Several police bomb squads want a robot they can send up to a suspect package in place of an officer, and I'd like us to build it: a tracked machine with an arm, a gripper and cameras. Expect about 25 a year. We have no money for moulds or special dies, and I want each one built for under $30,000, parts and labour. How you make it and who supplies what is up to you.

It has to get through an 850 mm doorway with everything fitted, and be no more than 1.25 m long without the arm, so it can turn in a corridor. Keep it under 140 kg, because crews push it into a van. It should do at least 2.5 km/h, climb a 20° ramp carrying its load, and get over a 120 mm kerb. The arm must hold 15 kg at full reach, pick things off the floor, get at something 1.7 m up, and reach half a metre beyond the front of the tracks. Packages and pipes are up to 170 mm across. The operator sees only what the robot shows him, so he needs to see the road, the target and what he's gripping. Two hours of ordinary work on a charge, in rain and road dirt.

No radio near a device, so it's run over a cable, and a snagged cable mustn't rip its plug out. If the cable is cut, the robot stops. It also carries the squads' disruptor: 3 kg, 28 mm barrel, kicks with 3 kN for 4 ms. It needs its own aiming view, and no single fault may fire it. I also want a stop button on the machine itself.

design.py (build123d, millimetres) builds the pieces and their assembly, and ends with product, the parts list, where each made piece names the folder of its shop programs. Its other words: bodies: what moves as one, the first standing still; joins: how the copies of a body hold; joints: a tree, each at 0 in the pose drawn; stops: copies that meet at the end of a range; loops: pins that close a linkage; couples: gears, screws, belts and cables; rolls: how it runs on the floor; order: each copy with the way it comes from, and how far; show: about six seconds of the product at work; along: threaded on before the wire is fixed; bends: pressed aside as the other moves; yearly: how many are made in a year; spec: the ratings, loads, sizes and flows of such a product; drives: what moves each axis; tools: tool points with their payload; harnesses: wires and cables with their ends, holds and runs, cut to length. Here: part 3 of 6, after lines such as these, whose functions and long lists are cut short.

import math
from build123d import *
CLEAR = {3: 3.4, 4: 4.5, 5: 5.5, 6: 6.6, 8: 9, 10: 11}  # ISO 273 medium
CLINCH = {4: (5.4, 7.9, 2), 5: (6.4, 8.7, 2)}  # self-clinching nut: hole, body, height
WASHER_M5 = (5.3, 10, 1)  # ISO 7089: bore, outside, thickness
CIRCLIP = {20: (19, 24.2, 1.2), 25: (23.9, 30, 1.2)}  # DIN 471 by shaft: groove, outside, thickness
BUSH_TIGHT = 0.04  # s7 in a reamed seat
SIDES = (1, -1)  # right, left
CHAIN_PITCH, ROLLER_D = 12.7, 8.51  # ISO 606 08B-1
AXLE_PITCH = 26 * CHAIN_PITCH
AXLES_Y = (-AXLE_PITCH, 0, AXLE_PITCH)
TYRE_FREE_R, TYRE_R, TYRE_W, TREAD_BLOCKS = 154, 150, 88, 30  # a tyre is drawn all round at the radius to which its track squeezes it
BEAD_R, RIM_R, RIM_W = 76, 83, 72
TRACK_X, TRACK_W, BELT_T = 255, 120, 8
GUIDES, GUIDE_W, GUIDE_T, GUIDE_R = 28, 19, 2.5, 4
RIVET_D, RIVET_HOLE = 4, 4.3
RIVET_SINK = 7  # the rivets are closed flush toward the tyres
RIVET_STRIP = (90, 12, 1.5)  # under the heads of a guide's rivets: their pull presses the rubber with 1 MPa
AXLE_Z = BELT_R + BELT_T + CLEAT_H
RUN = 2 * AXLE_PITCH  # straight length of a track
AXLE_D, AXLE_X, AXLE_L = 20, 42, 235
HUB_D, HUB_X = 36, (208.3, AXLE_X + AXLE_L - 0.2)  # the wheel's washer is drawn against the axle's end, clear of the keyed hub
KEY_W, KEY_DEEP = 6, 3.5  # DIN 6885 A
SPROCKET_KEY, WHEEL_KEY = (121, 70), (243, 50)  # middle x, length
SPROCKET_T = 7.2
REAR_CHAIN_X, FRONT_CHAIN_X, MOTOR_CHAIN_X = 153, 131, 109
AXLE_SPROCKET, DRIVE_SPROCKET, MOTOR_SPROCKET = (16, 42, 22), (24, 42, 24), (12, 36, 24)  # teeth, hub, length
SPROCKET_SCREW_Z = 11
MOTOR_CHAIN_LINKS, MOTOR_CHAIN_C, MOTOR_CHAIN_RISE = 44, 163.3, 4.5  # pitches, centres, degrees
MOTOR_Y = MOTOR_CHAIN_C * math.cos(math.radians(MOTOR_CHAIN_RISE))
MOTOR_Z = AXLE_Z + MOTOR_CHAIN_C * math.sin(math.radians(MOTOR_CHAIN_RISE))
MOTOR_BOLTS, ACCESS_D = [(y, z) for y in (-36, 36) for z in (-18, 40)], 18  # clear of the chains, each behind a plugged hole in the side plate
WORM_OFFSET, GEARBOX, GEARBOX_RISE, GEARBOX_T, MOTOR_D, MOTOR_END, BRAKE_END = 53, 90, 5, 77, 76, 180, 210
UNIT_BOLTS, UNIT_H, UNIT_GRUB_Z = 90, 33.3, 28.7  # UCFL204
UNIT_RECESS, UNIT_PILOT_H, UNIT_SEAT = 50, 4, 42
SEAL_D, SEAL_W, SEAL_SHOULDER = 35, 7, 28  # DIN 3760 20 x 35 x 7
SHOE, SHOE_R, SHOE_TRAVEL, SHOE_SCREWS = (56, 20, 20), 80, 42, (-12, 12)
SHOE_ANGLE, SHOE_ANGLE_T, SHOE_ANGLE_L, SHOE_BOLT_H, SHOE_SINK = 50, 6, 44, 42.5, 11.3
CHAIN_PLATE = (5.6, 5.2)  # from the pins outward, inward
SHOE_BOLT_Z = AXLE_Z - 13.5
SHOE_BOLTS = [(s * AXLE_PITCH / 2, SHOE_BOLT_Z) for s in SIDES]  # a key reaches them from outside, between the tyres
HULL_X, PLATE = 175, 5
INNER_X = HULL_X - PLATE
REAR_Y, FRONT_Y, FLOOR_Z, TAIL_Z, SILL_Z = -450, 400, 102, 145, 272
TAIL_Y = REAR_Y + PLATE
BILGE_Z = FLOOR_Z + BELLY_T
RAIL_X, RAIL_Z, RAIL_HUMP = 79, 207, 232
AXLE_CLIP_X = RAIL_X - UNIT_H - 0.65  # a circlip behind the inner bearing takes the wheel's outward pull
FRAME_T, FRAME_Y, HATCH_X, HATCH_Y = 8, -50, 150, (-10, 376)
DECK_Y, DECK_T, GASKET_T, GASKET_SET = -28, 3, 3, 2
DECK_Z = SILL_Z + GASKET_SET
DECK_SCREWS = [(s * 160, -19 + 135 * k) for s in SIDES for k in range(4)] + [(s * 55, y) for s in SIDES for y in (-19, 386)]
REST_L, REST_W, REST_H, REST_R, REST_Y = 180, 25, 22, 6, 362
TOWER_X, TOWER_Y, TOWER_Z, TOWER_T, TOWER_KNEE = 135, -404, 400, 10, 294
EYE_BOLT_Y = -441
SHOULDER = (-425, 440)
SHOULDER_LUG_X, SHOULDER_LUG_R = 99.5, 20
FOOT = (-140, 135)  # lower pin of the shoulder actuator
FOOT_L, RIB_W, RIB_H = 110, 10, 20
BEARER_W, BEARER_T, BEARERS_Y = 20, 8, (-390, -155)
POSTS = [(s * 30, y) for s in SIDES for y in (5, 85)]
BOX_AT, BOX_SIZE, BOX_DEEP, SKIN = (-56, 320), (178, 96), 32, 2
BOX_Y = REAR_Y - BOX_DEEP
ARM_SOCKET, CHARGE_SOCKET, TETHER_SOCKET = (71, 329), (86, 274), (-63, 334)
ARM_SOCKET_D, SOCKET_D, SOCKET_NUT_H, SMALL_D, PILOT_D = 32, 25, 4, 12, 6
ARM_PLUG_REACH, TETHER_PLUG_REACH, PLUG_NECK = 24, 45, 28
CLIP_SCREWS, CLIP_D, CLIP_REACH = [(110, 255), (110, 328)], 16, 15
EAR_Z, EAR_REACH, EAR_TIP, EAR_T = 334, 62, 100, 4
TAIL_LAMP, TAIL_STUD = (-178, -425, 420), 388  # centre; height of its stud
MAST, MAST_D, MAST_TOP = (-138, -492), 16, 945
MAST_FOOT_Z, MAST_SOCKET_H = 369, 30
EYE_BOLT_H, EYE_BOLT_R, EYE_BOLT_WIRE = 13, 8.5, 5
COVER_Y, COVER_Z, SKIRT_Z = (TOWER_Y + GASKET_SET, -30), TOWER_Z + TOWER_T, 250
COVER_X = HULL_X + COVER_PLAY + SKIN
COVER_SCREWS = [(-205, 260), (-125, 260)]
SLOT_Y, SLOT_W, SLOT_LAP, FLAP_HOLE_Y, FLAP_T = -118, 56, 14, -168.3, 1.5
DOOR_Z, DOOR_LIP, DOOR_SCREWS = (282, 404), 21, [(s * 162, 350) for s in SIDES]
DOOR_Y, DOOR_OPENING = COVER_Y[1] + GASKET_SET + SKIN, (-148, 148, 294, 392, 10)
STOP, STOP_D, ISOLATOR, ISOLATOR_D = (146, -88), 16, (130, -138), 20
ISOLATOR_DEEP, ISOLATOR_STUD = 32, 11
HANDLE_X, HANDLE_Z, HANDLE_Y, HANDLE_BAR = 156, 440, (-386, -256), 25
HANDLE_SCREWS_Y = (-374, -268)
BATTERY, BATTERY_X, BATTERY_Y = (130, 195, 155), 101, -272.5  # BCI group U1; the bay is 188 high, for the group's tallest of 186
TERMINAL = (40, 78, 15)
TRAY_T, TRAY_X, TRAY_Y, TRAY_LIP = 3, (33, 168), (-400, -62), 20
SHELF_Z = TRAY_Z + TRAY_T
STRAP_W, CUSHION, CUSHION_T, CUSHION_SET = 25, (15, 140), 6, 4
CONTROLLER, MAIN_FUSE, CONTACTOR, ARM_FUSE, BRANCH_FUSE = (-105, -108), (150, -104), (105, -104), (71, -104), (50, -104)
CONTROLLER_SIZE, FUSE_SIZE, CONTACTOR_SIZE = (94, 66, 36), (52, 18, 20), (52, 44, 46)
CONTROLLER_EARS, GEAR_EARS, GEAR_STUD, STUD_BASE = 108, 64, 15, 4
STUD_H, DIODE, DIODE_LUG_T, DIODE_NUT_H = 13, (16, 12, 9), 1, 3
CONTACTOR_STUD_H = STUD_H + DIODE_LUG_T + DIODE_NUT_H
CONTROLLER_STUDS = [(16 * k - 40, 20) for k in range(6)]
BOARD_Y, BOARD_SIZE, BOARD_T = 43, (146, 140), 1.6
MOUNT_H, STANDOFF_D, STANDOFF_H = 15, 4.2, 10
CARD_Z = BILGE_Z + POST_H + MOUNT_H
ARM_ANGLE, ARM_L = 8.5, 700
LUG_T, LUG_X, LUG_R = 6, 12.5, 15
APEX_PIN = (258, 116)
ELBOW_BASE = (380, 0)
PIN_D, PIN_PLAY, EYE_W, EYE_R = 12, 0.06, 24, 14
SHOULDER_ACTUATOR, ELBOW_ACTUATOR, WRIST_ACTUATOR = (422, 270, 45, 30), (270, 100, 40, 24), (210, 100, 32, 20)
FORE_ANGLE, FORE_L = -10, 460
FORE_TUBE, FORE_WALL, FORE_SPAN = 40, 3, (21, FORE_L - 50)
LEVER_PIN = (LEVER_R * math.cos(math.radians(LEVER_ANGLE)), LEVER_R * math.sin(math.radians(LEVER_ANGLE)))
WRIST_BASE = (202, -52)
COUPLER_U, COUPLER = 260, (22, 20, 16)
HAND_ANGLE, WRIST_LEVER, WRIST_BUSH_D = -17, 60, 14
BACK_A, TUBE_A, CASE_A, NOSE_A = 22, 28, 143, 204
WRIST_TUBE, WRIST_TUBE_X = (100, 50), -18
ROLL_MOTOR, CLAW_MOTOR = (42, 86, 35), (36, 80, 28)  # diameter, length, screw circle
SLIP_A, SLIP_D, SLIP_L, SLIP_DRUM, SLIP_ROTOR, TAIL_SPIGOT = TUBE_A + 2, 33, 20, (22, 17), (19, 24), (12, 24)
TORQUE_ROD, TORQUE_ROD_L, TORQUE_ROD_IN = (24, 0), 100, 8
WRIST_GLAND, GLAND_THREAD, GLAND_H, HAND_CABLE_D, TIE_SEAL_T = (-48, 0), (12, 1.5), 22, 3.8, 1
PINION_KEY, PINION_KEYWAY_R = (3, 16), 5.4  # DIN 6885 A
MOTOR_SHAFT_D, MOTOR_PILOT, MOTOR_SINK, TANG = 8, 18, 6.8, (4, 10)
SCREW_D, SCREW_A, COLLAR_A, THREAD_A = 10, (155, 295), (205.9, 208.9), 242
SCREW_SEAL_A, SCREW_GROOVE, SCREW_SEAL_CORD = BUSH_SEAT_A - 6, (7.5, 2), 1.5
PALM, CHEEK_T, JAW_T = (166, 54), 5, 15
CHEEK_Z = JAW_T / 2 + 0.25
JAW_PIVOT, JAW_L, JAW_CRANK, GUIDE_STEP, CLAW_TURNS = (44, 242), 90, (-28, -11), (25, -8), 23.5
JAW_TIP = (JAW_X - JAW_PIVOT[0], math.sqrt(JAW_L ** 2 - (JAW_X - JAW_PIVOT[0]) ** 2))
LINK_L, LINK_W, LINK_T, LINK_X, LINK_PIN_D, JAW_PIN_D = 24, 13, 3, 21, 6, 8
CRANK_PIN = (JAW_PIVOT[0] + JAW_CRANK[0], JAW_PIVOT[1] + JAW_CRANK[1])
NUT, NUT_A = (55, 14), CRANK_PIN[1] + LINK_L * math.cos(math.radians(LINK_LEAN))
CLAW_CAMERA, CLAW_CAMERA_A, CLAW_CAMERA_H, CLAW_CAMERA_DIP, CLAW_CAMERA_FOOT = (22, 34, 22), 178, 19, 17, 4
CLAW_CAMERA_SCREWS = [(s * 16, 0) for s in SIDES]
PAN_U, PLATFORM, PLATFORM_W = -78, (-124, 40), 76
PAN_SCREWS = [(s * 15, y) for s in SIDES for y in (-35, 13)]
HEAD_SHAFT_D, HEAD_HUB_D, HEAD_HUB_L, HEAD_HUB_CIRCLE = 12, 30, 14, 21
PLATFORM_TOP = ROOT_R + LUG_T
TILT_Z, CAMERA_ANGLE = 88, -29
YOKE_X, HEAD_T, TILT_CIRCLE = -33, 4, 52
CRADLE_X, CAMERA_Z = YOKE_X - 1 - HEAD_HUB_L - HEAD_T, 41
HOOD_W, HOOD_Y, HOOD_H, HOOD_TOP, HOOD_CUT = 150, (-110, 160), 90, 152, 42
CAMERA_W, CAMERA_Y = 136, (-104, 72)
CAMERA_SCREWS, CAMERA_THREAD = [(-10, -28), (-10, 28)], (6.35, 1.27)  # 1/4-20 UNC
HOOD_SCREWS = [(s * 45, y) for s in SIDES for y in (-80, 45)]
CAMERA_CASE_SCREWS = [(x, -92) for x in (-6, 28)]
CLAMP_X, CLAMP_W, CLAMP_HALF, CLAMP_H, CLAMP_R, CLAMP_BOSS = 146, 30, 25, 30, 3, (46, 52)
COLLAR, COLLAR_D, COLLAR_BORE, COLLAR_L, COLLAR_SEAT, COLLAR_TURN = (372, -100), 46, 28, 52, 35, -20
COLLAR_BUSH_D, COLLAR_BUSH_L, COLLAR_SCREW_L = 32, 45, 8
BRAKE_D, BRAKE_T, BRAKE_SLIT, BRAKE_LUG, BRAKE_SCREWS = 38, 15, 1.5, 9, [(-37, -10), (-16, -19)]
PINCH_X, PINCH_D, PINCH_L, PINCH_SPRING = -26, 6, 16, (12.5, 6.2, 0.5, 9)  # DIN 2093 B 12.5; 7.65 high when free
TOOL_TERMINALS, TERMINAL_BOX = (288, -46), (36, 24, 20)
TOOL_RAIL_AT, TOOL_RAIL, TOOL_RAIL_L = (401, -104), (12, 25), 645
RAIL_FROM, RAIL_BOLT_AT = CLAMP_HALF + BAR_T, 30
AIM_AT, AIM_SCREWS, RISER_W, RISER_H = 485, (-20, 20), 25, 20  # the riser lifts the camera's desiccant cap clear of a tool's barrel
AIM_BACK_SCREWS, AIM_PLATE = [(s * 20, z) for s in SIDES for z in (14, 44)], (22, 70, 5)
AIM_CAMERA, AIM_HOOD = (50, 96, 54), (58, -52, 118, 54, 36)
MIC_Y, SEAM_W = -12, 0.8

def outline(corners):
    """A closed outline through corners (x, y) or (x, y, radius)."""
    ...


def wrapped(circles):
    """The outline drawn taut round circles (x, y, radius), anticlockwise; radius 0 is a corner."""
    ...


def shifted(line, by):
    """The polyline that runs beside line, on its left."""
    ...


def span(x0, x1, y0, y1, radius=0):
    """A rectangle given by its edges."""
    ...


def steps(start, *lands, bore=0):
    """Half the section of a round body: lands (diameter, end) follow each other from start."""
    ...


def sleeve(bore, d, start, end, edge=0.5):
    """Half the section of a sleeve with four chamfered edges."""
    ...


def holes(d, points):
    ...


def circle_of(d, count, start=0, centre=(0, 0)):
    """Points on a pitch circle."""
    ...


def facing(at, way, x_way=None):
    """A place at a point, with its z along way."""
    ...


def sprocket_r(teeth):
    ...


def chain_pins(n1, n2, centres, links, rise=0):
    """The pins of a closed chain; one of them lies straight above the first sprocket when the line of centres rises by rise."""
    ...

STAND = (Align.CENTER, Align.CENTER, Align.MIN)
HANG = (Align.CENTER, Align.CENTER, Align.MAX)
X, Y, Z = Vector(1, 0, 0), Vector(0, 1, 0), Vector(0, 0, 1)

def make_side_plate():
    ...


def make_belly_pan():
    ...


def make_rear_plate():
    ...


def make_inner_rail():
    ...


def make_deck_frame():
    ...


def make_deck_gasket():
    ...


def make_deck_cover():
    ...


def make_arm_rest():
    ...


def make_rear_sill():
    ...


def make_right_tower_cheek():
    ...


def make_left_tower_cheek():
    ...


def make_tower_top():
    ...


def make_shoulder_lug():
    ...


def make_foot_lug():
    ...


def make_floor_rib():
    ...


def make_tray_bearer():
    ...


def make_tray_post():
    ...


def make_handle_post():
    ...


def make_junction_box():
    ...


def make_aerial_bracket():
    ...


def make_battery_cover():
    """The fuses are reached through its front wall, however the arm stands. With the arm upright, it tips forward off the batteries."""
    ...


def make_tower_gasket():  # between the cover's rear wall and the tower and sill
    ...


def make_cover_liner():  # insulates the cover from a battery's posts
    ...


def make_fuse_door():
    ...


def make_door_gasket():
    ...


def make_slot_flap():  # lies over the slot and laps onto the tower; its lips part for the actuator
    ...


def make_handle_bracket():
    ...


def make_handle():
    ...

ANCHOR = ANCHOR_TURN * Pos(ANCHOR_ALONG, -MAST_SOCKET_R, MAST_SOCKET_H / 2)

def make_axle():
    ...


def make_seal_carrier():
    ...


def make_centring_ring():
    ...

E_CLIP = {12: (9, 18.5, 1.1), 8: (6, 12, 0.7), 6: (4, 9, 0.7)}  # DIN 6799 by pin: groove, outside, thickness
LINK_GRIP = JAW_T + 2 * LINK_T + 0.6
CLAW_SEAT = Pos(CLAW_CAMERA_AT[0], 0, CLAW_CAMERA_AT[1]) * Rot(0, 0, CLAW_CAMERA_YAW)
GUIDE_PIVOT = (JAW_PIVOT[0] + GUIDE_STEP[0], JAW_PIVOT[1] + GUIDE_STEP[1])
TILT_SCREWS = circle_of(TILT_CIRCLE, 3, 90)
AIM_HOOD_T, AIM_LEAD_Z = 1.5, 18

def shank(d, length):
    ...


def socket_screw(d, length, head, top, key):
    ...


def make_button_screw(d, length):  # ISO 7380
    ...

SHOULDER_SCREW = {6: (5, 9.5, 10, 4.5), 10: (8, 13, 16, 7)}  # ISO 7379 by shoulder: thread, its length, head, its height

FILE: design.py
def make_shoulder_screw(d, length):
    (screw, tail, head, top), r = SHOULDER_SCREW[d], (d - 0.02) / 2
    return socket_screw(screw, length + tail, [(screw / 2, -length), (r, -length), (r, 0), (head / 2, 0), (head / 2, top - 0.5), (head / 2 - 0.5, top)], top, d / 2)


def make_disc_stack(sizes, height):  # DIN 2093, in series, squeezed to height; the lowest stands on its outer edge
    d, bore, thick, count = sizes
    pitch, radii = height / count, (d / 2, d / 2 - 0.4, bore / 2 + 0.4, bore / 2)
    with BuildPart() as stack:
        with BuildSketch(Plane.XZ):
            for k in range(count):
                under = [(r, k * pitch + (pitch - thick) * ((n // 2 + k) % 2)) for n, r in enumerate(radii)]
                add(outline([(r, z + thick) for r, z in under] + under[::-1]))
        revolve(axis=Axis.Z)
    return stack.part


def make_screw_seal():
    with BuildPart() as ring:
        Torus((SCREW_D + SCREW_GROOVE[0]) / 4, SCREW_SEAL_CORD / 2)
    return ring.part


def make_set_screw(d, length):  # ISO 4026
    return socket_screw(d, length, [(d / 2, 0)], 0, d / 2)


HEXAGON = {6: (10, 4, 5.2, 7), 8: (13, 5.3, 6.8, 9.2), 10: (16, 6.4, 8.4, 11.4)}  # across flats; heights of head, nut, lock nut


def make_hex_bolt(d, length):  # ISO 4017
    with BuildPart() as bolt:
        with BuildSketch(Plane.XZ):
            add(outline(shank(d, length) + [(d / 2, 0), (0, 0)]))
        revolve(axis=Axis.Z)
        with BuildSketch():
            RegularPolygon(HEXAGON[d][0] / 2, 6, major_radius=False)
        extrude(amount=HEXAGON[d][1])
    return bolt.part


def make_threaded_rod(d, length):  # DIN 976
    with BuildPart() as rod:
        with BuildSketch(Plane.XZ):
            add(outline(shank(d, length) + [(d / 2, 0), (0, 0)]))
        revolve(axis=Axis.Z)
    return rod.part


def make_locking_bolt():  # DIN 6921 M8 x 16
    with BuildPart() as bolt:
        with BuildSketch(Plane.XZ):
            add(outline(shank(8, 16) + [(4, 0), (9, 0), (9, 1.2), (6, 2.6), (0, 2.6)]))
        revolve(axis=Axis.Z)
        with BuildSketch():
            RegularPolygon(HEXAGON[8][0] / 2, 6, major_radius=False)
        extrude(amount=8.1)
    return bolt.part


def make_flanged_cap_screw():  # M8 x 16
    return socket_screw(8, 16, [(4, 0), (8.5, 0), (8.5, 1.5), (6.5, 2.5), (6.5, 8)], 8, 6)


def make_thumb_screw():  # DIN 464 M5 x 10
    with BuildPart() as screw:
        with BuildSketch(Plane.XZ):
            add(outline(shank(5, 10) + [(2.5, 0), (5, 0), (5, 7.5, 1), (10, 7.5, 0.5), (10, 11.5, 0.5), (0, 11.5)]))
        revolve(axis=Axis.Z)
    return screw.part


def make_wing_screw():
    with BuildPart() as screw:
        add(round_body(-COLLAR_SCREW_L, (5, 0), (8, 4)))
        with BuildSketch(Plane.XZ):
            with Locations((0, 7)):
                SlotOverall(18, 10)
        extrude(amount=1.25, both=True)
    return screw.part


def make_panel_nut(d, flats, height):
    with BuildPart() as nut:
        with BuildSketch():
            RegularPolygon(flats / 2, 6, major_radius=False)
            Circle(d / 2, mode=Mode.SUBTRACT)
        extrude(amount=height)
    return nut.part


def make_dowel(d, length):  # ISO 2338 m6
    with BuildPart() as dowel:
        Cylinder(d / 2, length, align=STAND)
        chamfer(dowel.edges().filter_by(GeomType.CIRCLE), d / 10)
    return dowel.part


def make_clinch_nut(d):
    shank_d, body, height = CLINCH[d]
    return round_body(-0.9, (shank_d, 0), (body, height), bore=d)


def make_lock_nut(d):  # ISO 7040
    flats, _, height, top = HEXAGON[d]
    with BuildPart() as nut:
        add(make_panel_nut(d, flats, height))
        with BuildSketch(Plane.XZ):
            add(outline([(d / 2, height), (0.47 * flats, height), (0.4 * flats, top), (d / 2, top)]))
        revolve(axis=Axis.Z)
    return nut.part


def round_body(start, *lands, bore=0):
    with BuildPart() as body:
        with BuildSketch(Plane.XZ):
            add(steps(start, *lands, bore=bore))
        revolve(axis=Axis.Z)
    return body.part


def make_ring(bore, d, width):
    return round_body(0, (d, width), bore=bore)


def make_flanged_bush(bore, d, length, flange, thick):  # ISO 3547; the flange stands on z = 0
    return round_body(thick - length, (d, 0), (flange, thick), bore=bore)


def make_circlip(shaft):  # DIN 471
    groove, d, thick = CIRCLIP[shaft]
    with BuildPart() as clip:
        with BuildSketch():
            Circle(d / 2)
            with Locations((d / 2 - 1, 0)):
                RectangleRounded(5, 10, 1.5)
            Circle(groove / 2, mode=Mode.SUBTRACT)
            add(span(0, d, -1, 1), mode=Mode.SUBTRACT)
        extrude(amount=thick / 2, both=True)
    return clip.part


def make_e_clip(pin):  # DIN 6799
    groove, d, thick = E_CLIP[pin]
    with BuildPart() as clip:
        with BuildSketch():
            Circle(d / 2)
            Circle(groove / 2, mode=Mode.SUBTRACT)
            add(span(0, d, -0.42 * groove, 0.42 * groove), mode=Mode.SUBTRACT)
        extrude(amount=thick)
    return clip.part


def make_key(width, length, height=None):  # DIN 6885 A
    with BuildPart() as key:
        with BuildSketch():
            SlotOverall(length, width)
        extrude(amount=height or width)
    return key.part


def make_rivet():
    r, head, grip = RIVET_D / 2, 3.5, RIVET_STRIP[2] + BELT_T + GUIDE_T
    with BuildPart() as rivet:
        with BuildSketch(Plane.XZ):
            add(outline([(0, -grip), (RIVET_SINK / 2, -grip), (r, RIVET_SINK / 2 - r - grip), (r, 0), (head, 0), (1.5, 2), (0, 2)]))
        revolve(axis=Axis.Z)
    return rivet.part


def make_rubber_mount():
    with BuildPart() as mount:
        add(round_body(-10, (4, 0), (15, MOUNT_H)))
        with Locations((0, 0, MOUNT_H)):
            Cylinder(4 / 2, 5, align=HANG, mode=Mode.SUBTRACT)
    return mount.part


def make_gland():  # closed on its cable
    d = GLAND_THREAD[0]
    with BuildPart() as gland:
        add(round_body(-8, (d, 5.5), (16.8, GLAND_H)))
        chamfer(gland.edges().group_by(Axis.Z)[-1], 2.4)
        with BuildSketch():
            RegularPolygon(15 / 2, 6, major_radius=False)
        extrude(amount=3.5)
        add(round_body(-8, (7, GLAND_H - 10), (HAND_CABLE_D, GLAND_H)), mode=Mode.SUBTRACT)
    return gland.part


def make_access_plug():
    return round_body(-PLATE - 1.5, (ACCESS_D + 1.6, -PLATE), (ACCESS_D, 0), (ACCESS_D + 5, 1.5))


def make_eye_bolt():
    with BuildPart() as bolt:
        add(round_body(-9, (6, 0), (11, 5)))
        with Locations(facing((0, 0, EYE_BOLT_H), Y)):
            Torus(EYE_BOLT_R, EYE_BOLT_WIRE / 2)
    return bolt.part


def make_cable_clip():
    r = CLIP_D / 2 + 1
    with BuildPart() as clip:
        with BuildSketch(Plane.XZ):
            add(span(-6, CLIP_REACH, 0, 2))
            with Locations((CLIP_REACH, r)):
                Circle(r)
                Circle(CLIP_D / 2, mode=Mode.SUBTRACT)
        extrude(amount=6, both=True)
        Hole(CLEAR[5] / 2)
    return clip.part


def make_tie_mount():
    with BuildPart() as mount:
        Box(22, 22, 2, align=STAND)
        Box(10, 6, 6, align=STAND)
        with Locations((0, 0, 2)):
            Box(5.5, 6, 2, align=STAND, mode=Mode.SUBTRACT)
    return mount.part


# Bought running gear

def make_wheel_rim():
    w = RIM_W / 2
    half = [(HUB_D / 2, 2), (44, 2, 10), (BEAD_R - 12, w - 18, 5), (BEAD_R - 4, w - 18, 3), (BEAD_R - 2, w, 3), (RIM_R, w), (RIM_R, w - 2), (BEAD_R, w - 2)]
    with BuildPart() as rim:
        with BuildSketch(Plane.XZ):
            add(outline([(r, -z, *rest) for r, z, *rest in half] + half[::-1]))
            add(sleeve(AXLE_D, HUB_D, HUB_X[0] - TRACK_X + 2, HUB_X[1] - TRACK_X))
            add(span(AXLE_D / 2, 14, HUB_X[0] - TRACK_X, 0))
        revolve(axis=Axis.Z)
        with BuildSketch():
            add(span(0, AXLE_D / 2 + 2.8, -KEY_W / 2, KEY_W / 2))
        extrude(amount=RIM_W, both=True, mode=Mode.SUBTRACT)
        with Locations((0, 52, 0)):
            Cylinder(3.5, 28, align=STAND)  # valve
    return rim.part


def make_tyre():
    w, bead = TYRE_W / 2, RIM_W / 2 - 2
    outer = [(BEAD_R, bead), (RIM_R + 1, bead), (102, w, 25), (TYRE_R, w, 26)]
    inner = [(BEAD_R, bead - 7), (102, w - 6, 20), (TYRE_R - 10, w - 6, 20)]
    with BuildPart() as tyre:
        with BuildSketch(Plane.XZ):
            add(outline([(r, -z, *rest) for r, z, *rest in outer] + outer[::-1]))
            add(outline([(r, -z, *rest) for r, z, *rest in inner] + inner[::-1]), mode=Mode.SUBTRACT)
        revolve(axis=Axis.Z)
        for s in SIDES:
            with BuildSketch(Plane.XY.offset(s * 10)):
                with PolarLocations(TYRE_R, TREAD_BLOCKS, start_angle=s * 90 / TREAD_BLOCKS):
                    Rectangle(10, 8)
            extrude(amount=s * w, mode=Mode.SUBTRACT)
    return tyre.part


def make_flange_housing():  # UCFL204 with the outer ring of its insert
    with BuildPart() as housing:
        with BuildSketch():
            add(wrapped([(UNIT_BOLTS / 2, 0, 11.5), (0, 0, 30), (-UNIT_BOLTS / 2, 0, 11.5), (0, 0, 30)]))
            add(holes(12, [(s * UNIT_BOLTS / 2, 0) for s in SIDES]), mode=Mode.SUBTRACT)
        extrude(amount=12)
        Cylinder(27.5, 25.5, align=STAND)
        Cylinder(UNIT_RECESS / 2, 6.5, align=STAND, mode=Mode.SUBTRACT)
        Hole(28.3 / 2)
    return housing.part


def make_flange_inner_ring():
    with BuildPart() as ring:
        add(round_body(2.3, (28.2, UNIT_H), bore=AXLE_D))
        with Locations(facing((0, 0, UNIT_GRUB_Z), X)):
            Cylinder(6 / 2, 15, align=STAND, mode=Mode.SUBTRACT)
    return ring.part


def make_shaft_seal(shaft, seat):
    a, b = shaft / 2, seat / 2
    with BuildPart() as seal:
        with BuildSketch(Plane.XZ):
            add(outline([(b + 0.1, 0), (b + 0.1, SEAL_W), (a + 1, SEAL_W), (a - 0.2, 2), (a + 2, 1), (a + 2.5, SEAL_W - 1.5), (b - 1.5, SEAL_W - 1.5), (b - 1.5, 0)]))
        revolve(axis=Axis.Z)
    return seal.part


def make_sprocket(teeth, hub, length):
    r, seat = sprocket_r(teeth), 0.51 * ROLLER_D
    with BuildPart() as sprocket:
        with BuildSketch():
            Circle(r + 2.6)
            with PolarLocations(r, teeth):
                add(wrapped([(0, 0, seat), (6, -seat - 2.8, 0), (6, seat + 2.8, 0)]), mode=Mode.SUBTRACT)
        extrude(amount=SPROCKET_T / 2, both=True)
        Cylinder(hub / 2, length - SPROCKET_T / 2, align=STAND)
        with BuildSketch():
            Circle(AXLE_D / 2)
            add(span(0, AXLE_D / 2 + 2.8, -KEY_W / 2, KEY_W / 2))
        extrude(amount=length, both=True, mode=Mode.SUBTRACT)
        with Locations(facing((AXLE_D / 2, 0, SPROCKET_SCREW_Z), X)):
            Cylinder(5 / 2, hub, align=STAND, mode=Mode.SUBTRACT)
    return sprocket.part


def make_chain(pins):  # side plates drawn as two bands
    loop = pins[-1:] + pins + pins[:1]
    with BuildPart() as chain:
        with BuildSketch():
            add(holes(ROLLER_D, pins))
        extrude(amount=8.5, both=True)
        with BuildSketch(Plane.XY.offset(3.9), Plane.XY.offset(-7.3)):
            add(outline(shifted(loop, CHAIN_PLATE[0])[1:-1][::-1]))
            add(outline(shifted(loop, -CHAIN_PLATE[1])[1:-1][::-1]), mode=Mode.SUBTRACT)
        extrude(amount=3.4)
    return chain.part


CHAIN_LIFT = SHOE_BOLT_Z - SHOE_BOLT_H + SHOE_ANGLE_T + SHOE[1] + 0.15 - (AXLE_Z - sprocket_r(AXLE_SPROCKET[0]) - CHAIN_PLATE[0])
AXLE_CHAIN = [(x, y + CHAIN_LIFT * max(0, 1 - abs(2 * x / AXLE_PITCH - 1)) * (y < 0))
              for x, y in chain_pins(AXLE_SPROCKET[0], AXLE_SPROCKET[0], AXLE_PITCH, round(RUN / CHAIN_PITCH) + AXLE_SPROCKET[0])]

MOTOR_CHAIN = chain_pins(DRIVE_SPROCKET[0], MOTOR_SPROCKET[0], MOTOR_CHAIN_C, MOTOR_CHAIN_LINKS, MOTOR_CHAIN_RISE)


def make_gearmotor(side):  # its face lies on z = 0
    with BuildPart() as motor:
        with BuildSketch():
            with Locations((0, side * GEARBOX_RISE)):
                RectangleRounded(GEARBOX, GEARBOX, 8)
        extrude(amount=-GEARBOX_T)
        with Locations(facing((0, side * WORM_OFFSET, -GEARBOX_T / 2 - 0.5), X)):
            add(round_body(-GEARBOX / 2 + 2, (48, GEARBOX / 2 + 2), (MOTOR_D, MOTOR_END), (66, BRAKE_END)))
        Cylinder(AXLE_D / 2 + 0.05, 60, align=HANG, mode=Mode.SUBTRACT)
        with Locations(*[(y, side * z) for y, z in MOTOR_BOLTS]):
            Cylinder(8 / 2, 16, align=HANG, mode=Mode.SUBTRACT)
    return motor.part


def make_gearmotor_shaft():  # with its key
    with BuildPart() as shaft:
        add(round_body(-59.9, (AXLE_D, 35)))
        with BuildSketch(Plane.YZ):
            with Locations((0, 22)):
                SlotOverall(22, KEY_W, rotation=90)
        extrude(amount=AXLE_D / 2 + KEY_W - KEY_DEEP)
    return shaft.part


# Bought actuators: the rear pin lies along x at the origin, and the rod points to +z

def actuator_eye(way):
    with BuildPart(mode=Mode.PRIVATE) as eye:
        with BuildSketch(Plane.YZ):
            add(wrapped([(way * 10, way * 27, 0), (-way * 10, way * 27, 0), (0, 0, EYE_R)]))
            Circle(PIN_D / 2, mode=Mode.SUBTRACT)
        extrude(amount=EYE_W / 2, both=True)
    return eye.part


def actuator_case(sizes, gearbox, top, motor_place, motor):
    closed, stroke, tube, rod = sizes
    with BuildPart() as case:
        add(actuator_eye(1))
        with BuildSketch(Plane.XY.offset(26)):
            add(gearbox)
        extrude(amount=top - 26)
        add(round_body(top, (tube, closed - 28)))
        with Locations(motor_place):
            add(motor)
        add(round_body(closed - stroke - 52, (rod + 6, closed - 40), (rod + 0.1, closed)), mode=Mode.SUBTRACT)
    return case.part


def make_actuator_rod(sizes):
    """The origin is its eye; the nut at its inner end stops at both ends of the tube."""
    closed, stroke, tube, rod = sizes
    with BuildPart() as piece:
        add(actuator_eye(-1))
        add(round_body(-stroke - 52, (rod + 5.9, -stroke - 40), (rod, -38), (min(rod - 1, 23), -18)))
    return piece.part


def motor_can(d, length):
    with BuildPart(mode=Mode.PRIVATE) as can:
        Cylinder(d / 2, length, align=STAND)
        fillet(can.edges().group_by(Axis.Z)[-1], 4)
        Cylinder(d / 7, length + 5, align=STAND)
    return can.part


def make_shoulder_actuator():  # gearbox and motor
    return actuator_case(SHOULDER_ACTUATOR, wrapped([(0, 0, 27), (0, 55, 29)]), 72, Pos(0, 55, 72), motor_can(56, 112))


def make_elbow_actuator():
    return actuator_case(ELBOW_ACTUATOR, span(-26, 46, -28, 26, 12), 88, facing((18, -26, 59), -Y), motor_can(56, 112))


def make_wrist_actuator():
    return actuator_case(WRIST_ACTUATOR, span(-24, 36, -20, 26, 10), 92, facing((8, 24, 62), Y), motor_can(54, 58))


def make_planetary_motor(sizes):  # its face lies on z = 0
    d, length, circle = sizes
    with BuildPart() as motor:
        add(round_body(-length, (d - 2, -38), (d, 0), (MOTOR_PILOT - 0.02, 2)))
        with Locations((0, 0, 2)):
            Cylinder(8.1 / 2, 20, align=HANG, mode=Mode.SUBTRACT)
        with Locations(*circle_of(circle, 4, 45)):
            Cylinder(3 / 2, 10, align=HANG, mode=Mode.SUBTRACT)
    return motor.part


def make_claw_motor():
    with BuildPart() as motor:
        add(make_planetary_motor(CLAW_MOTOR))
        with Locations((0, 0, -CLAW_MOTOR[1])):
            Cylinder(TAIL_SPIGOT[0] / 2, TAIL_SPIGOT[1], align=HANG)
    return motor.part


def make_slip_ring():
    x = TORQUE_ROD[0]
    with BuildPart() as case:
        Cylinder(SLIP_D / 2, SLIP_L, align=STAND)
        with BuildSketch(Plane.XY.offset(SLIP_L)):
            add(span(0, x + 3.5, -6, 6, 1))
            add(span(x - 3.5, x + 8, -2.4, 2.4, 2), mode=Mode.SUBTRACT)
        extrude(amount=-2)
        add(round_body(1.9, (SLIP_DRUM[0] + 0.1, SLIP_DRUM[1] + 0.1), (SLIP_ROTOR[0] + 0.1, SLIP_L)), mode=Mode.SUBTRACT)
    return case.part


def make_slip_ring_rotor():
    return round_body(2, SLIP_DRUM, SLIP_ROTOR, bore=TAIL_SPIGOT[0] - BUSH_TIGHT)


def make_flat_shaft(d, start, end, flat):
    """A gearmotor's shaft, with a flat 1 deep toward +x."""
    with BuildPart() as shaft:
        add(round_body(start, (d, end)))
        with Locations((d / 2, 0, end)):
            Box(2, d, flat, align=HANG, mode=Mode.SUBTRACT)
    return shaft.part


def make_roll_motor_shaft():  # with its key
    with BuildPart() as shaft:
        add(round_body(-17.9, (MOTOR_SHAFT_D, 32)))
        with BuildSketch(Plane.YZ):
            with Locations((0, 22)):
                SlotOverall(*PINION_KEY[::-1], rotation=90)
        extrude(amount=PINION_KEYWAY_R - 0.2)
    return shaft.part


def make_claw_motor_shaft():
    with BuildPart() as shaft:
        add(round_body(-17.9, (8, 18)))
        with Locations(*[(0, s * 3.97, 18) for s in SIDES]):
            Box(8, 4, 10, align=HANG, mode=Mode.SUBTRACT)
    return shaft.part


def make_pan_motor():
    with BuildPart() as motor:
        with BuildSketch():
            add(span(-20, 20, -40, 18, 3))
        extrude(amount=-30)
        with Locations(facing((0, -40, -16), -Y)):
            Cylinder(15, 42, align=STAND)
        Cylinder(HEAD_SHAFT_D / 2 + 0.05, 26, align=HANG, mode=Mode.SUBTRACT)
        with Locations(*PAN_SCREWS):
            Cylinder(4 / 2, 8, align=HANG, mode=Mode.SUBTRACT)
    return motor.part


def make_tilt_motor():
    with BuildPart() as motor:
        Cylinder(32.5, 30, align=HANG)
        fillet(motor.edges().group_by(Axis.Z)[0], 6)
        with BuildSketch(Plane.XY.offset(-30)):
            RectangleRounded(44, 54, 5)
        extrude(amount=-42)
        with BuildSketch(Plane.XY.offset(-72)):
            RectangleRounded(48, 58, 7)
        extrude(amount=-5)
        with Locations((22, 0, -34)):
            Cylinder(3.5, 30, align=HANG)  # suppressor
        with Locations((22, 0, -37), (22, 0, -61)):  # its end caps
            Cylinder(5, 7)
        with Locations(facing((22, 0, -51), X, Z)):
            with GridLocations(0, 29, 1, 2):  # covers of the brushes
                Box(32, 14, 1.5, align=STAND)
            with Locations(*[(s * 13, 14.5, 1.5) for s in SIDES]):
                Cylinder(2.5, 1.5, align=STAND)
        with PolarLocations(30, 3, 70):  # lugs for the gearbox's screws
            Cylinder(4.5, 24, align=HANG)
        Cylinder(HEAD_SHAFT_D / 2 + 0.05, 26, align=HANG, mode=Mode.SUBTRACT)
        with Locations(*TILT_SCREWS):
            Cylinder(4 / 2, 9, align=HANG, mode=Mode.SUBTRACT)
    return motor.part


# Bought electrical units

def make_camera():
    with BuildPart() as camera:
        with BuildSketch(Plane.XZ.offset(-CAMERA_Y[1])):
            add(span(-CAMERA_W / 2, CAMERA_W / 2, CAMERA_Z, HOOD_TOP - SKIN, 5))
        extrude(amount=CAMERA_Y[1] - CAMERA_Y[0])
        with Locations(*[(s * CAMERA_W / 2, sum(CAMERA_Y) / 2, CAMERA_Z + 9) for s in SIDES]):  # seams between the case and its floor
            Box(SEAM_W, CAMERA_Y[1] - CAMERA_Y[0], SEAM_W, mode=Mode.SUBTRACT)
        with Locations(facing((0, CAMERA_Y[1], (CAMERA_Z + HOOD_TOP) / 2), Y)):  # lens
            Cylinder(34, 26, align=STAND)
            add(round_body(20, (58, 26)), mode=Mode.SUBTRACT)
        with Locations(*[(x, y, CAMERA_Z) for x, y in CAMERA_SCREWS]):
            Cylinder(CAMERA_THREAD[0] / 2, 11, align=STAND, mode=Mode.SUBTRACT)
        with Locations(*[(x, y, HOOD_TOP - SKIN) for x, y in HOOD_SCREWS]):
            Cylinder(4 / 2, 8, align=HANG, mode=Mode.SUBTRACT)
        with Locations(*[(x, y, CAMERA_Z) for x, y in CAMERA_CASE_SCREWS]):
            Cylinder(4 / 2, 10, align=STAND, mode=Mode.SUBTRACT)
    return camera.part


CLAW_EYE = Pos(0, 0, CLAW_CAMERA_H) * Rot(-CLAW_CAMERA_DIP, 0, 0)


def make_claw_camera():  # it looks down between the pads
    with BuildPart() as camera:
        with Locations(CLAW_EYE):
            Box(*CLAW_CAMERA)
        fillet(camera.edges(), 3)
        with Locations(CLAW_EYE * facing((0, CLAW_CAMERA[1] / 2, 0), Y)):
            Cylinder(8, 4, align=STAND)
        Box(14, 18, CLAW_CAMERA_H, align=STAND)
        with BuildSketch():
            RectangleRounded(42, 20, 4)
            add(holes(CLEAR[4], CLAW_CAMERA_SCREWS), mode=Mode.SUBTRACT)
        extrude(amount=CLAW_CAMERA_FOOT)
    return camera.part


def make_aiming_camera():
    with BuildPart() as camera:
        Box(*AIM_CAMERA, align=STAND)
        fillet(camera.edges().filter_by(Axis.Y), 4)
        with Locations(facing((0, AIM_CAMERA[1] / 2, AIM_CAMERA[2] / 2 + 4), Y)):  # lens
            Cylinder(16, 22, align=STAND)
            add(round_body(18, (26, 22)), mode=Mode.SUBTRACT)
        with Locations(facing((0, -AIM_CAMERA[1] / 2, AIM_LEAD_Z), -Y)):
            Cylinder(5, 10, align=STAND)
        with Locations(facing((-18, -AIM_CAMERA[1] / 2, -4), Y)):  # cap of the desiccant cartridge
            Cylinder(9, 11, align=STAND)
        with Locations(*[facing((x, AIM_HOOD[1] + AIM_HOOD_T, z), -Y) for x, z in AIM_BACK_SCREWS]):
            Cylinder(3.5, 4, align=HANG)
            Cylinder(3 / 2, 7, align=HANG, mode=Mode.SUBTRACT)
        for y in AIM_SCREWS:
            with Locations((0, y, 0)):
                Cylinder(5 / 2, 10, align=STAND, mode=Mode.SUBTRACT)
            with Locations((0, y, AIM_CAMERA[2])):
                Cylinder(4 / 2, 8, align=HANG, mode=Mode.SUBTRACT)
    return camera.part


def make_flood_lamp():
    with BuildPart() as lamp:
        for y, size in ((-36, (48, 34)), (22, (72, 50))):
            with BuildSketch(Plane.XZ.offset(-y)):
                with Locations((0, 44)):
                    RectangleRounded(*size, 7)
        loft()
        with BuildSketch(Plane.XZ.offset(-22)):
            with Locations((0, 44)):
                RectangleRounded(78, 56, 9)
        extrude(amount=-10)
        add(round_body(-14, (10, 0), (20, 30)))
    return lamp.part


def make_tail_lamp():
    """Its stud points to -z, and the lamp's axis lies along y."""
    rise, out = TAIL_LAMP[2] - TAIL_STUD, -TOWER_X - TAIL_LAMP[0]
    with BuildPart() as lamp:
        with Locations(facing((rise, 0, out), Y)):
            Cylinder(40, 34)
        fillet(lamp.edges().filter_by(GeomType.CIRCLE), 5)
        add(round_body(-16, (10, 0), (18, 30)))
    return lamp.part


def make_tail_lens():
    with BuildPart() as lens:
        Cylinder(34, 6, align=STAND)
        fillet(lens.edges().group_by(Axis.Z)[-1], 5)
        with Locations((0, 0, 6)):
            Cylinder(15, 3, align=HANG, mode=Mode.SUBTRACT)
    return lens.part


def make_microphone():
    with BuildPart() as box:
        with Locations((0, 2, 0)):
            Box(38, 50, 40, align=HANG)
        fillet(box.edges(), 2.5)
        lid = facing((19, 2, -20), X, Y)
        with BuildSketch(Plane(lid).offset(-4)):  # the lid's seam
            Rectangle(52, 42)
            RectangleRounded(49, 39, 2, mode=Mode.SUBTRACT)
        extrude(amount=SEAM_W, mode=Mode.SUBTRACT)
        with Locations(lid):
            with GridLocations(39, 29, 2, 2):  # its screws
                Cylinder(2.5, 1.5, align=STAND)
            with Locations((-3, 4)):  # the bezel round the sound inlet
                add(make_ring(12, 16, 2))
                Cylinder(12 / 2, 1.5, align=HANG, mode=Mode.SUBTRACT)
        Cylinder(6 / 2, 9, align=STAND)
    return box.part


def make_tool_terminals():
    with BuildPart() as box:
        Box(*TERMINAL_BOX, align=STAND)
        fillet(box.edges().filter_by(Axis.Z), 3)
        Cylinder(6 / 2, 9, align=HANG)
        with Locations(*[(s * 9.5, 0, TERMINAL_BOX[2]) for s in SIDES]):
            add(round_body(0, (11, 3), (5, 6), (11, 16)))
    return box.part


def make_battery():
    with BuildPart() as battery:
        Box(*BATTERY, align=STAND)
        fillet(battery.edges(), 3)
        with Locations(*[(TERMINAL[0], s * TERMINAL[1], BATTERY[2]) for s in SIDES]):
            add(round_body(0, (16, TERMINAL[2]), (6, TERMINAL[2] + 9)))
    return battery.part


def eared_box(size, ears, studs, stud_h=STUD_H):
    """A unit with two screw ears along x and terminal studs (x, y, d) on its top."""
    with BuildPart() as unit:
        Box(*size, align=STAND)
        fillet(unit.edges().filter_by(Axis.Z), 3)
        with BuildSketch():
            SlotCenterToCenter(ears, 12)
            add(holes(CLEAR[4], [(s * ears / 2, 0) for s in SIDES]), mode=Mode.SUBTRACT)
        extrude(amount=3)
        for x, y, d in studs:
            with Locations((x, y, size[2])):
                add(round_body(0, (d + 6, STUD_BASE), (d, stud_h)))
    return unit.part


def make_drive_controller():
    return eared_box(CONTROLLER_SIZE, CONTROLLER_EARS, [(x, y, 5) for x, y in CONTROLLER_STUDS])


def make_bolt_down_fuse():
    return eared_box(FUSE_SIZE, GEAR_EARS, [(s * GEAR_STUD, 0, 6) for s in SIDES])


def make_contactor():
    return eared_box(CONTACTOR_SIZE, GEAR_EARS, [(s * GEAR_STUD, 0, 6) for s in SIDES], CONTACTOR_STUD_H)


def make_return_diode():  # its lugs lie on z = 0
    length, width, height = DIODE
    with BuildPart() as diode:
        with BuildSketch():
            for s in SIDES:
                add(wrapped([(s * GEAR_STUD, 0, 6), (s * (length / 2 - 2), -width, 4)]))
            add(holes(6.4, [(s * GEAR_STUD, 0) for s in SIDES]), mode=Mode.SUBTRACT)
        extrude(amount=DIODE_LUG_T)
        with Locations((0, -width - 1, 1 - STUD_BASE)):
            Box(length, width, height, align=STAND)
    return diode.part


def make_panel_socket(d, wall):
    """It comes through the wall from inside, ready wired, and its nut lies outside."""
    return round_body(-20, (d - 2, -wall - 3), (d + 9, -wall), (d, SOCKET_NUT_H), (d - 2, SOCKET_NUT_H + 10))


def make_coupler():
    with BuildPart() as block:
        Box(*COUPLER, align=STAND)
        fillet(block.edges().filter_by(Axis.Y).group_by(Axis.Z)[-1], 4)
    return block.part


def make_socket_cap():
    with BuildPart() as cap:
        Cylinder(18, 16, align=STAND)
        fillet(cap.edges().group_by(Axis.Z)[-1], 4)
        Cylinder(SOCKET_D / 2 - 1, 10, align=STAND, mode=Mode.SUBTRACT)
    return cap.part


def make_angled_plug(d, reach):
    """Its cable leaves along +x, reach above the wall that holds its socket."""
    with BuildPart() as plug:
        add(round_body(0, (d + 6, 14), (d, reach + 12)))
        fillet(plug.edges().group_by(Axis.Z)[-1], 8)
        with Locations(facing((0, 0, reach - 4), X)):
            add(round_body(0, (16, 20), (19, PLUG_NECK)))
        Cylinder(d / 2 - 1, 10, align=STAND, mode=Mode.SUBTRACT)
    return plug.part


def make_key_switch():
    return round_body(-24, (SMALL_D, 0), (16, 4), (11, 12))


def make_pilot_lamp():
    return round_body(-16, (PILOT_D, 0), (8, 1.5), (4, 3.5))


def make_stop_switch():
    return round_body(-34, (STOP_D, 0), (20, 9))


def make_stop_button():
    with BuildPart() as button:
        Cone(9.5, 12, 23, align=STAND)
        fillet(button.edges().group_by(Axis.Z)[-1], 2.5)
    return button.part


def make_isolator():
    with BuildPart() as switch:
        add(round_body(-ISOLATOR_DEEP, (40, -SKIN), (ISOLATOR_D, 12)))
        with Locations(*[(s * ISOLATOR_STUD, 0, -ISOLATOR_DEEP) for s in SIDES]):
            add(round_body(-13, (6, -STUD_BASE), (12, 0)))
        with Locations((0, 0, 12)):
            Cylinder(6, 12, align=HANG, mode=Mode.SUBTRACT)
    return switch.part


def make_isolator_key():
    with BuildPart() as key:
        with BuildSketch(Plane.XZ):
            add(outline([(-8, 13), (8, 13), (8, 26, 3), (23, 28, 2), (23, 38, 2), (-23, 38, 2), (-23, 28, 2), (-8, 26, 3)]))
        extrude(amount=7, both=True)
        Cylinder(6, 14, align=STAND)
    return key.part



def side_at(x, y=0, z=0):
    """The place of a plate that is drawn as (y, z)."""
    return facing((x, y, z), X, Y)


def pair_at(x, thick, y=0, z=0):
    """Two such plates, each x from the middle plane."""
    return [side_at(x, y, z), side_at(-x - thick, y, z)]


def rear_at(y, point=(0, 0)):
    """The place of something drawn as (x, z) that faces the rear."""
    return facing((point[0], y, point[1]), -Y)


def ahead_at(y, point=(0, 0)):
    return facing((point[0], y, point[1]), Y)


def on_axles(x, outward, ys=AXLES_Y):
    return [facing((s * x, y, AXLE_Z), X * s * outward) for s in SIDES for y in ys]


def spot(frame, x=0, y=0, z=0):
    return (frame * Pos(x, y, z)).position


def way(frame, direction):
    return spot(frame, *direction) - frame.position


def aimed(base, eye):
    """The places of an actuator's case and rod between two pins."""
    lean = Rot(math.degrees(math.atan2(base.Y - eye.Y, eye.Z - base.Z)), 0, 0)
    return Pos(base) * lean, Pos(eye) * lean


HERE, FLIP = Location(), Rot(180, 0, 0)
ARM = Pos(0, *SHOULDER) * Rot(ARM_ANGLE, 0, 0)
TOOL = Pos(spot(ARM, 0, ARM_L))
FORE = TOOL * Rot(FORE_ANGLE, 0, 0)
HAND = Pos(spot(FORE, 0, FORE_L)) * Rot(HAND_ANGLE, 0, 0)
PAN = FORE * Pos(0, PAN_U, 0)
CAM = Pos(spot(PAN, 0, 0, TILT_Z)) * Rot(CAMERA_ANGLE, 0, 0)
RAIL = TOOL * Pos(TOOL_RAIL_AT[0], RAIL_FROM, TOOL_RAIL_AT[1])
AIM = RAIL * Pos(0, AIM_AT, TOOL_RAIL[1] / 2 + RISER_H)
RISER_SEATS = [RAIL * Pos(0, AIM_AT + y, -TOOL_RAIL[1] / 2) * FLIP for y in AIM_SCREWS]  # under the rail
SHOULDER_CASE, SHOULDER_ROD = aimed(Vector(0, *FOOT), spot(ARM, 0, *APEX_PIN))
ELBOW_CASE, ELBOW_ROD = aimed(spot(ARM, 0, *ELBOW_BASE), spot(FORE, 0, *LEVER_PIN))
WRIST_CASE, WRIST_ROD = aimed(spot(FORE, 0, *WRIST_BASE), spot(HAND, 0, 0, -WRIST_LEVER))
ACTUATOR_PINS = [Pos(place.position) * side_at(LUG_X + LUG_T) for place in (SHOULDER_CASE, SHOULDER_ROD, ELBOW_CASE, ELBOW_ROD, WRIST_CASE, WRIST_ROD)]
WRIST_PIN = HAND * side_at(FORE_TUBE / 2 + LUG_T)
FINGERS = [HAND * Rot(0, turn, 0) for turn in (0, 180)]
JAW_PINS = [HAND * Pos(s * (x + dx), a + da, CHEEK_Z + CHEEK_T) for s in SIDES for dx, da in ((0, 0), JAW_TIP) for x, a in (JAW_PIVOT, GUIDE_PIVOT)]
LINK_PINS = [HAND * Pos(s * x, a, LINK_GRIP / 2 - 0.15) for s in SIDES for x, a in ((LINK_X, NUT_A), CRANK_PIN)]
CLAW_SHELF = HAND * Pos(0, CLAW_CAMERA_A, 0)
CLAW_VIEW = CLAW_SHELF * CLAW_SEAT
GLAND_AT = HAND * rear_at(BACK_A, WRIST_GLAND)
ELBOW_AXIS = TOOL * facing((0, 0, 0), X, -Y)
COLLAR_AT = TOOL * rear_at(CLAMP_HALF, COLLAR) * Rot(0, 0, COLLAR_TURN)
TERMINALS_AT = TOOL * ahead_at(RAIL_FROM, TOOL_TERMINALS)
BRAKE_AT = TOOL * rear_at(RAIL_FROM + BRAKE_T, COLLAR)
PINCH_AT = BRAKE_AT * facing((PINCH_X, -BRAKE_SLIT / 2, BRAKE_T / 2), Y)
ANCHOR_EYE = Pos(*MAST, MAST_FOOT_Z) * ANCHOR * Pos(0, -EYE_BOLT_H, 0)
DIODE_AT = Pos(*CONTACTOR, SHELF_Z + CONTACTOR_SIZE[2] + STUD_BASE) * Rot(0, 0, 90)
TRACKS = [Pos(s * TRACK_X, 0, AXLE_Z) for s in SIDES]
UNITS = on_axles(RAIL_X, -1) + on_axles(HULL_X, 1)
UNIT_BOLT_PLACES = [unit * Pos(0, s * UNIT_BOLTS / 2, 0) for unit in UNITS for s in SIDES]
AXLE_SPROCKETS = on_axles(REAR_CHAIN_X, -1, AXLES_Y[:2]) + on_axles(FRONT_CHAIN_X, -1, AXLES_Y[1:])
DRIVE_SPROCKETS = on_axles(MOTOR_CHAIN_X, -1, [0])
FAR_PIN = max(MOTOR_CHAIN)
MOTOR_TURN = Pos(0, MOTOR_Y, MOTOR_Z) * Rot(MOTOR_CHAIN_RISE + math.degrees(math.atan2(FAR_PIN[1], FAR_PIN[0] - MOTOR_CHAIN_C)), 0, 0)
MOTOR_SPROCKETS = [MOTOR_TURN * facing((s * MOTOR_CHAIN_X, 0, 0), X * -s) for s in SIDES]
MOTOR_SEATS = [facing((s * (RAIL_X + PLATE), MOTOR_Y + y, MOTOR_Z + z), X * s) for s in SIDES for y, z in MOTOR_BOLTS]
SHOE_SEATS = [facing((s * HULL_X, y, z), X * s, Y) for s in SIDES for y, z in SHOE_BOLTS]
SHOE_BRACKETS = [facing((s * INNER_X, y, z - SHOE_BOLT_H), Y * s, X * -s) for s in SIDES for y, z in SHOE_BOLTS]
SHOES = [bracket * Pos(INNER_X - x, 0, 0) * Rot(0, 90, 0) for bracket, x in zip(SHOE_BRACKETS, 2 * (REAR_CHAIN_X, FRONT_CHAIN_X))]
HEAD_HUBS = [PAN * Pos(0, 0, PLATFORM_TOP + 1), CAM * facing((YOKE_X - 1, 0, 0), -X, -Z)]
TILT_FACE = PAN * facing((YOKE_X + HEAD_T, 0, TILT_Z), -X, -Y)
CARD = Pos(0, BOARD_Y, CARD_Z)
BATTERIES = [Pos(s * BATTERY_X, BATTERY_Y, SHELF_Z) * Rot(0, 0, 90 - 90 * s) for s in SIDES]
PADDED_FACES = [Pos(0, 0, BATTERY[2]), *[facing((0, s * BATTERY[1] / 2, BATTERY[2] / 2), Y * s, X) for s in SIDES], facing((BATTERY[0] / 2, 0, CUSHION[0]), X, Z)]
COVER_SEATS = [facing((s * COVER_X, y, z), X * s) for s in SIDES for y, z in COVER_SCREWS]
SOCKETS = [rear_at(REAR_Y, ARM_SOCKET), rear_at(REAR_Y, CHARGE_SOCKET), rear_at(BOX_Y, TETHER_SOCKET)]
ARM_PLUG, TETHER_PLUG = SOCKETS[0] * Pos(0, 0, SOCKET_NUT_H) * Rot(0, 0, -100), SOCKETS[2] * Pos(0, 0, SOCKET_NUT_H) * Rot(0, 0, 125)
TAIL_FOOT = facing((-TOWER_X, TAIL_LAMP[1], TAIL_STUD), -X)
CABLE_CLIPS = [rear_at(REAR_Y, at) for at in CLIP_SCREWS]
HANDS = ("Right", "Left")
TIE_MOUNTS = {  # the cable runs along a mount's x
    "tail left": ("Rear plate-1", rear_at(REAR_Y, (-49, 382))), "tail right": ("Rear plate-1", rear_at(REAR_Y, (55, 382))), "tower": ("Rear plate-1", facing((123, REAR_Y, 382), -Y, Z)),
    "frame middle": ("Deck frame-1", facing((0, -22, SILL_Z - FRAME_T), -Z, Y)), "frame right": ("Deck frame-1", facing((110, -30, SILL_Z - FRAME_T), -Z, Y)),
    **{f"{hand} {name}": (f"Inner rail-{k}", facing((s * RAIL_X, y, RAIL_Z - 11), X * -s, Y)) for k, (hand, s) in enumerate(zip(HANDS, SIDES), 1) for name, y in (("front", -125), ("middle", -262))},
    **{f"{hand} rear": ("Rear plate-1", facing((s * 50, TAIL_Y, 250), Y, Z)) for hand, s in zip(HANDS, SIDES)},
    "wrist": ("Wrist tube-1", HAND * facing((-40, 44, WRIST_TUBE[1] / 2), Z, Y)), "frame signals": ("Deck frame-1", facing((36, -22, SILL_Z - FRAME_T), -Z, Y)),
}


def strut_at(foot, angle, lean):
    c, s = math.cos(math.radians(angle)), math.sin(math.radians(angle))
    return ARM * facing((0, *foot), (0, lean * c, s), (0, lean * s, -c))


def placed(piece, places):
    return [place * piece for place in places]


if __name__ == "__main__":
    assembly = Compound(children=[
        make_belly_pan(),  # Belly pan-1
        *placed(make_side_plate(), pair_at(INNER_X, PLATE)),  # Side plate
        *placed(make_inner_rail(), pair_at(RAIL_X, PLATE)),  # Inner rail
        rear_at(TAIL_Y) * make_rear_plate(),  # Rear plate-1
        Pos(0, 0, SILL_Z - FRAME_T) * make_deck_frame(),  # Deck frame-1
        *placed(make_rear_sill(), [Pos(s * (INNER_X + TOWER_X) / 2, (TAIL_Y + TOWER_Y) / 2, SILL_Z - PLATE) for s in SIDES]),  # Rear sill
        side_at(TOWER_X - TOWER_T) * make_right_tower_cheek(),  # Right tower cheek-1
        side_at(-TOWER_X) * make_left_tower_cheek(),  # Left tower cheek-1
        Pos(0, 0, TOWER_Z) * make_tower_top(),  # Tower top-1
        *placed(make_shoulder_lug(), pair_at(SHOULDER_LUG_X, TOWER_T, *SHOULDER)),  # Shoulder lug
        *placed(make_foot_lug(), pair_at(LUG_X, LUG_T, *FOOT)),  # Foot lug
        *placed(make_floor_rib(), [side_at(0, FOOT[0] + s * (FOOT_L + RIB_W) / 2, BILGE_Z + RIB_H / 2) for s in SIDES]),  # Floor rib
        *placed(make_tray_bearer(), [side_at(s * BATTERY_X, y, RAIL_Z + BEARER_T / 2) for s in SIDES for y in BEARERS_Y]),  # Tray bearer
        *placed(make_tray_post(), [Pos(x, y, BILGE_Z) for x, y in POSTS]),  # Tray post
        rear_at(BOX_Y) * make_junction_box(),  # Junction box-1
        Pos(BOX_AT[0] - BOX_SIZE[0] / 2, BOX_Y + 5, EAR_Z) * make_aerial_bracket(),  # Aerial bracket-1
        Pos(0, 0, SILL_Z) * make_deck_gasket(),  # Deck gasket-1
        Pos(0, 0, DECK_Z) * make_deck_cover(),  # Deck cover-1
        side_at(0, REST_Y, DECK_Z + DECK_T + REST_H / 2) * make_arm_rest(),  # Arm rest-1
        *placed(make_button_screw(6, 12), [Pos(x, y, DECK_Z + DECK_T) for x, y in DECK_SCREWS]),  # Deck screw
        *placed(make_ring(6.4, 10, GASKET_SET), [*[Pos(x, y, SILL_Z) for x, y in DECK_SCREWS], *[ahead_at(COVER_Y[1], p) for p in DOOR_SCREWS]]),  # Gasket spacer
        *placed(make_eye_bolt(), [Pos(0, EYE_BOLT_Y, TOWER_Z + TOWER_T), ANCHOR_EYE * facing((0, EYE_BOLT_H, 0), -Y, Z)]),  # Eye bolt
        make_battery_cover(),  # Battery cover-1
        Pos(0, 0, COVER_Z) * make_slot_flap(),  # Slot flap-1
        *placed(make_cover_liner(), [Pos(s * BATTERY_X, BATTERY_Y, COVER_Z - SKIN - FLAP_T) for s in SIDES]),  # Cover liner
        *placed(make_tower_gasket(), [rear_at(COVER_Y[0]), facing((0, COVER_Y[0] - GASKET_T, 0), Y, -X)]),  # Tower gasket
        rear_at(COVER_Y[1] + GASKET_T) * make_door_gasket(),  # Door gasket-1
        rear_at(DOOR_Y) * make_fuse_door(),  # Fuse door-1
        *placed(make_clinch_nut(5), [rear_at(COVER_Y[1] - SKIN, p) for p in DOOR_SCREWS]),  # Door nut
        *placed(make_thumb_screw(), [ahead_at(DOOR_Y, p) for p in DOOR_SCREWS]),  # Door screw
        Pos(HANDLE_X, 0, 0) * make_handle_bracket(),  # Handle bracket-1
        Pos(HANDLE_X, HANDLE_SCREWS_Y[1], COVER_Z) * make_handle_post(),  # Handle post-1
        ahead_at(0, (HANDLE_X, HANDLE_Z + HANDLE_BAR / 2)) * make_handle(),  # Handle-1
        *placed(make_button_screw(6, 35), [Pos(HANDLE_X, y, HANDLE_Z + HANDLE_BAR) for y in HANDLE_SCREWS_Y]),  # Handle screw
        Pos(HANDLE_X, HANDLE_SCREWS_Y[0], HANDLE_Z - TRAY_T) * FLIP * make_lock_nut(6),  # Handle nut-1
        *placed(make_ring(*WASHER_M5), COVER_SEATS),  # Cover washer
        *placed(make_button_screw(5, 10), [seat * Pos(0, 0, WASHER_M5[2]) for seat in COVER_SEATS]),  # Cover screw

        *placed(make_flange_housing(), [unit * Rot(0, 0, 90) for unit in UNITS]),  # Flange unit
        *placed(make_flange_inner_ring(), UNITS),  # Flange unit ring
        *placed(make_set_screw(6, 5), [unit * facing((AXLE_D / 2 + 5, 0, UNIT_GRUB_Z), X) for unit in UNITS]),  # Ring set screw
        *placed(make_hex_bolt(10, 30), [place * Pos(0, 0, -PLATE) * FLIP for place in UNIT_BOLT_PLACES]),  # Flange bolt
        *placed(make_lock_nut(10), [place * Pos(0, 0, 12) for place in UNIT_BOLT_PLACES]),  # Flange nut
        *placed(make_centring_ring(), UNITS[:6]),  # Centring ring
        *placed(make_seal_carrier(), UNITS[6:]),  # Seal carrier
        *placed(make_shaft_seal(AXLE_D, SEAL_D), on_axles(HULL_X - SEAL_W, 1)),  # Axle seal
        *placed(make_axle(), on_axles(AXLE_X, 1)),  # Axle

        *placed(make_circlip(AXLE_D), on_axles(AXLE_CLIP_X, 1)),  # Axle circlip
        *placed(make_key(KEY_W, SPROCKET_KEY[1]), [Pos(s * SPROCKET_KEY[0], y, AXLE_Z + AXLE_D / 2 - KEY_DEEP) for s in SIDES for y in AXLES_Y]),  # Sprocket key
        *placed(make_key(KEY_W, WHEEL_KEY[1]), [Pos(s * WHEEL_KEY[0], y, AXLE_Z + AXLE_D / 2 - KEY_DEEP) for s in SIDES for y in AXLES_Y]),  # Wheel key
        *placed(make_sprocket(*AXLE_SPROCKET), AXLE_SPROCKETS),  # Axle sprocket
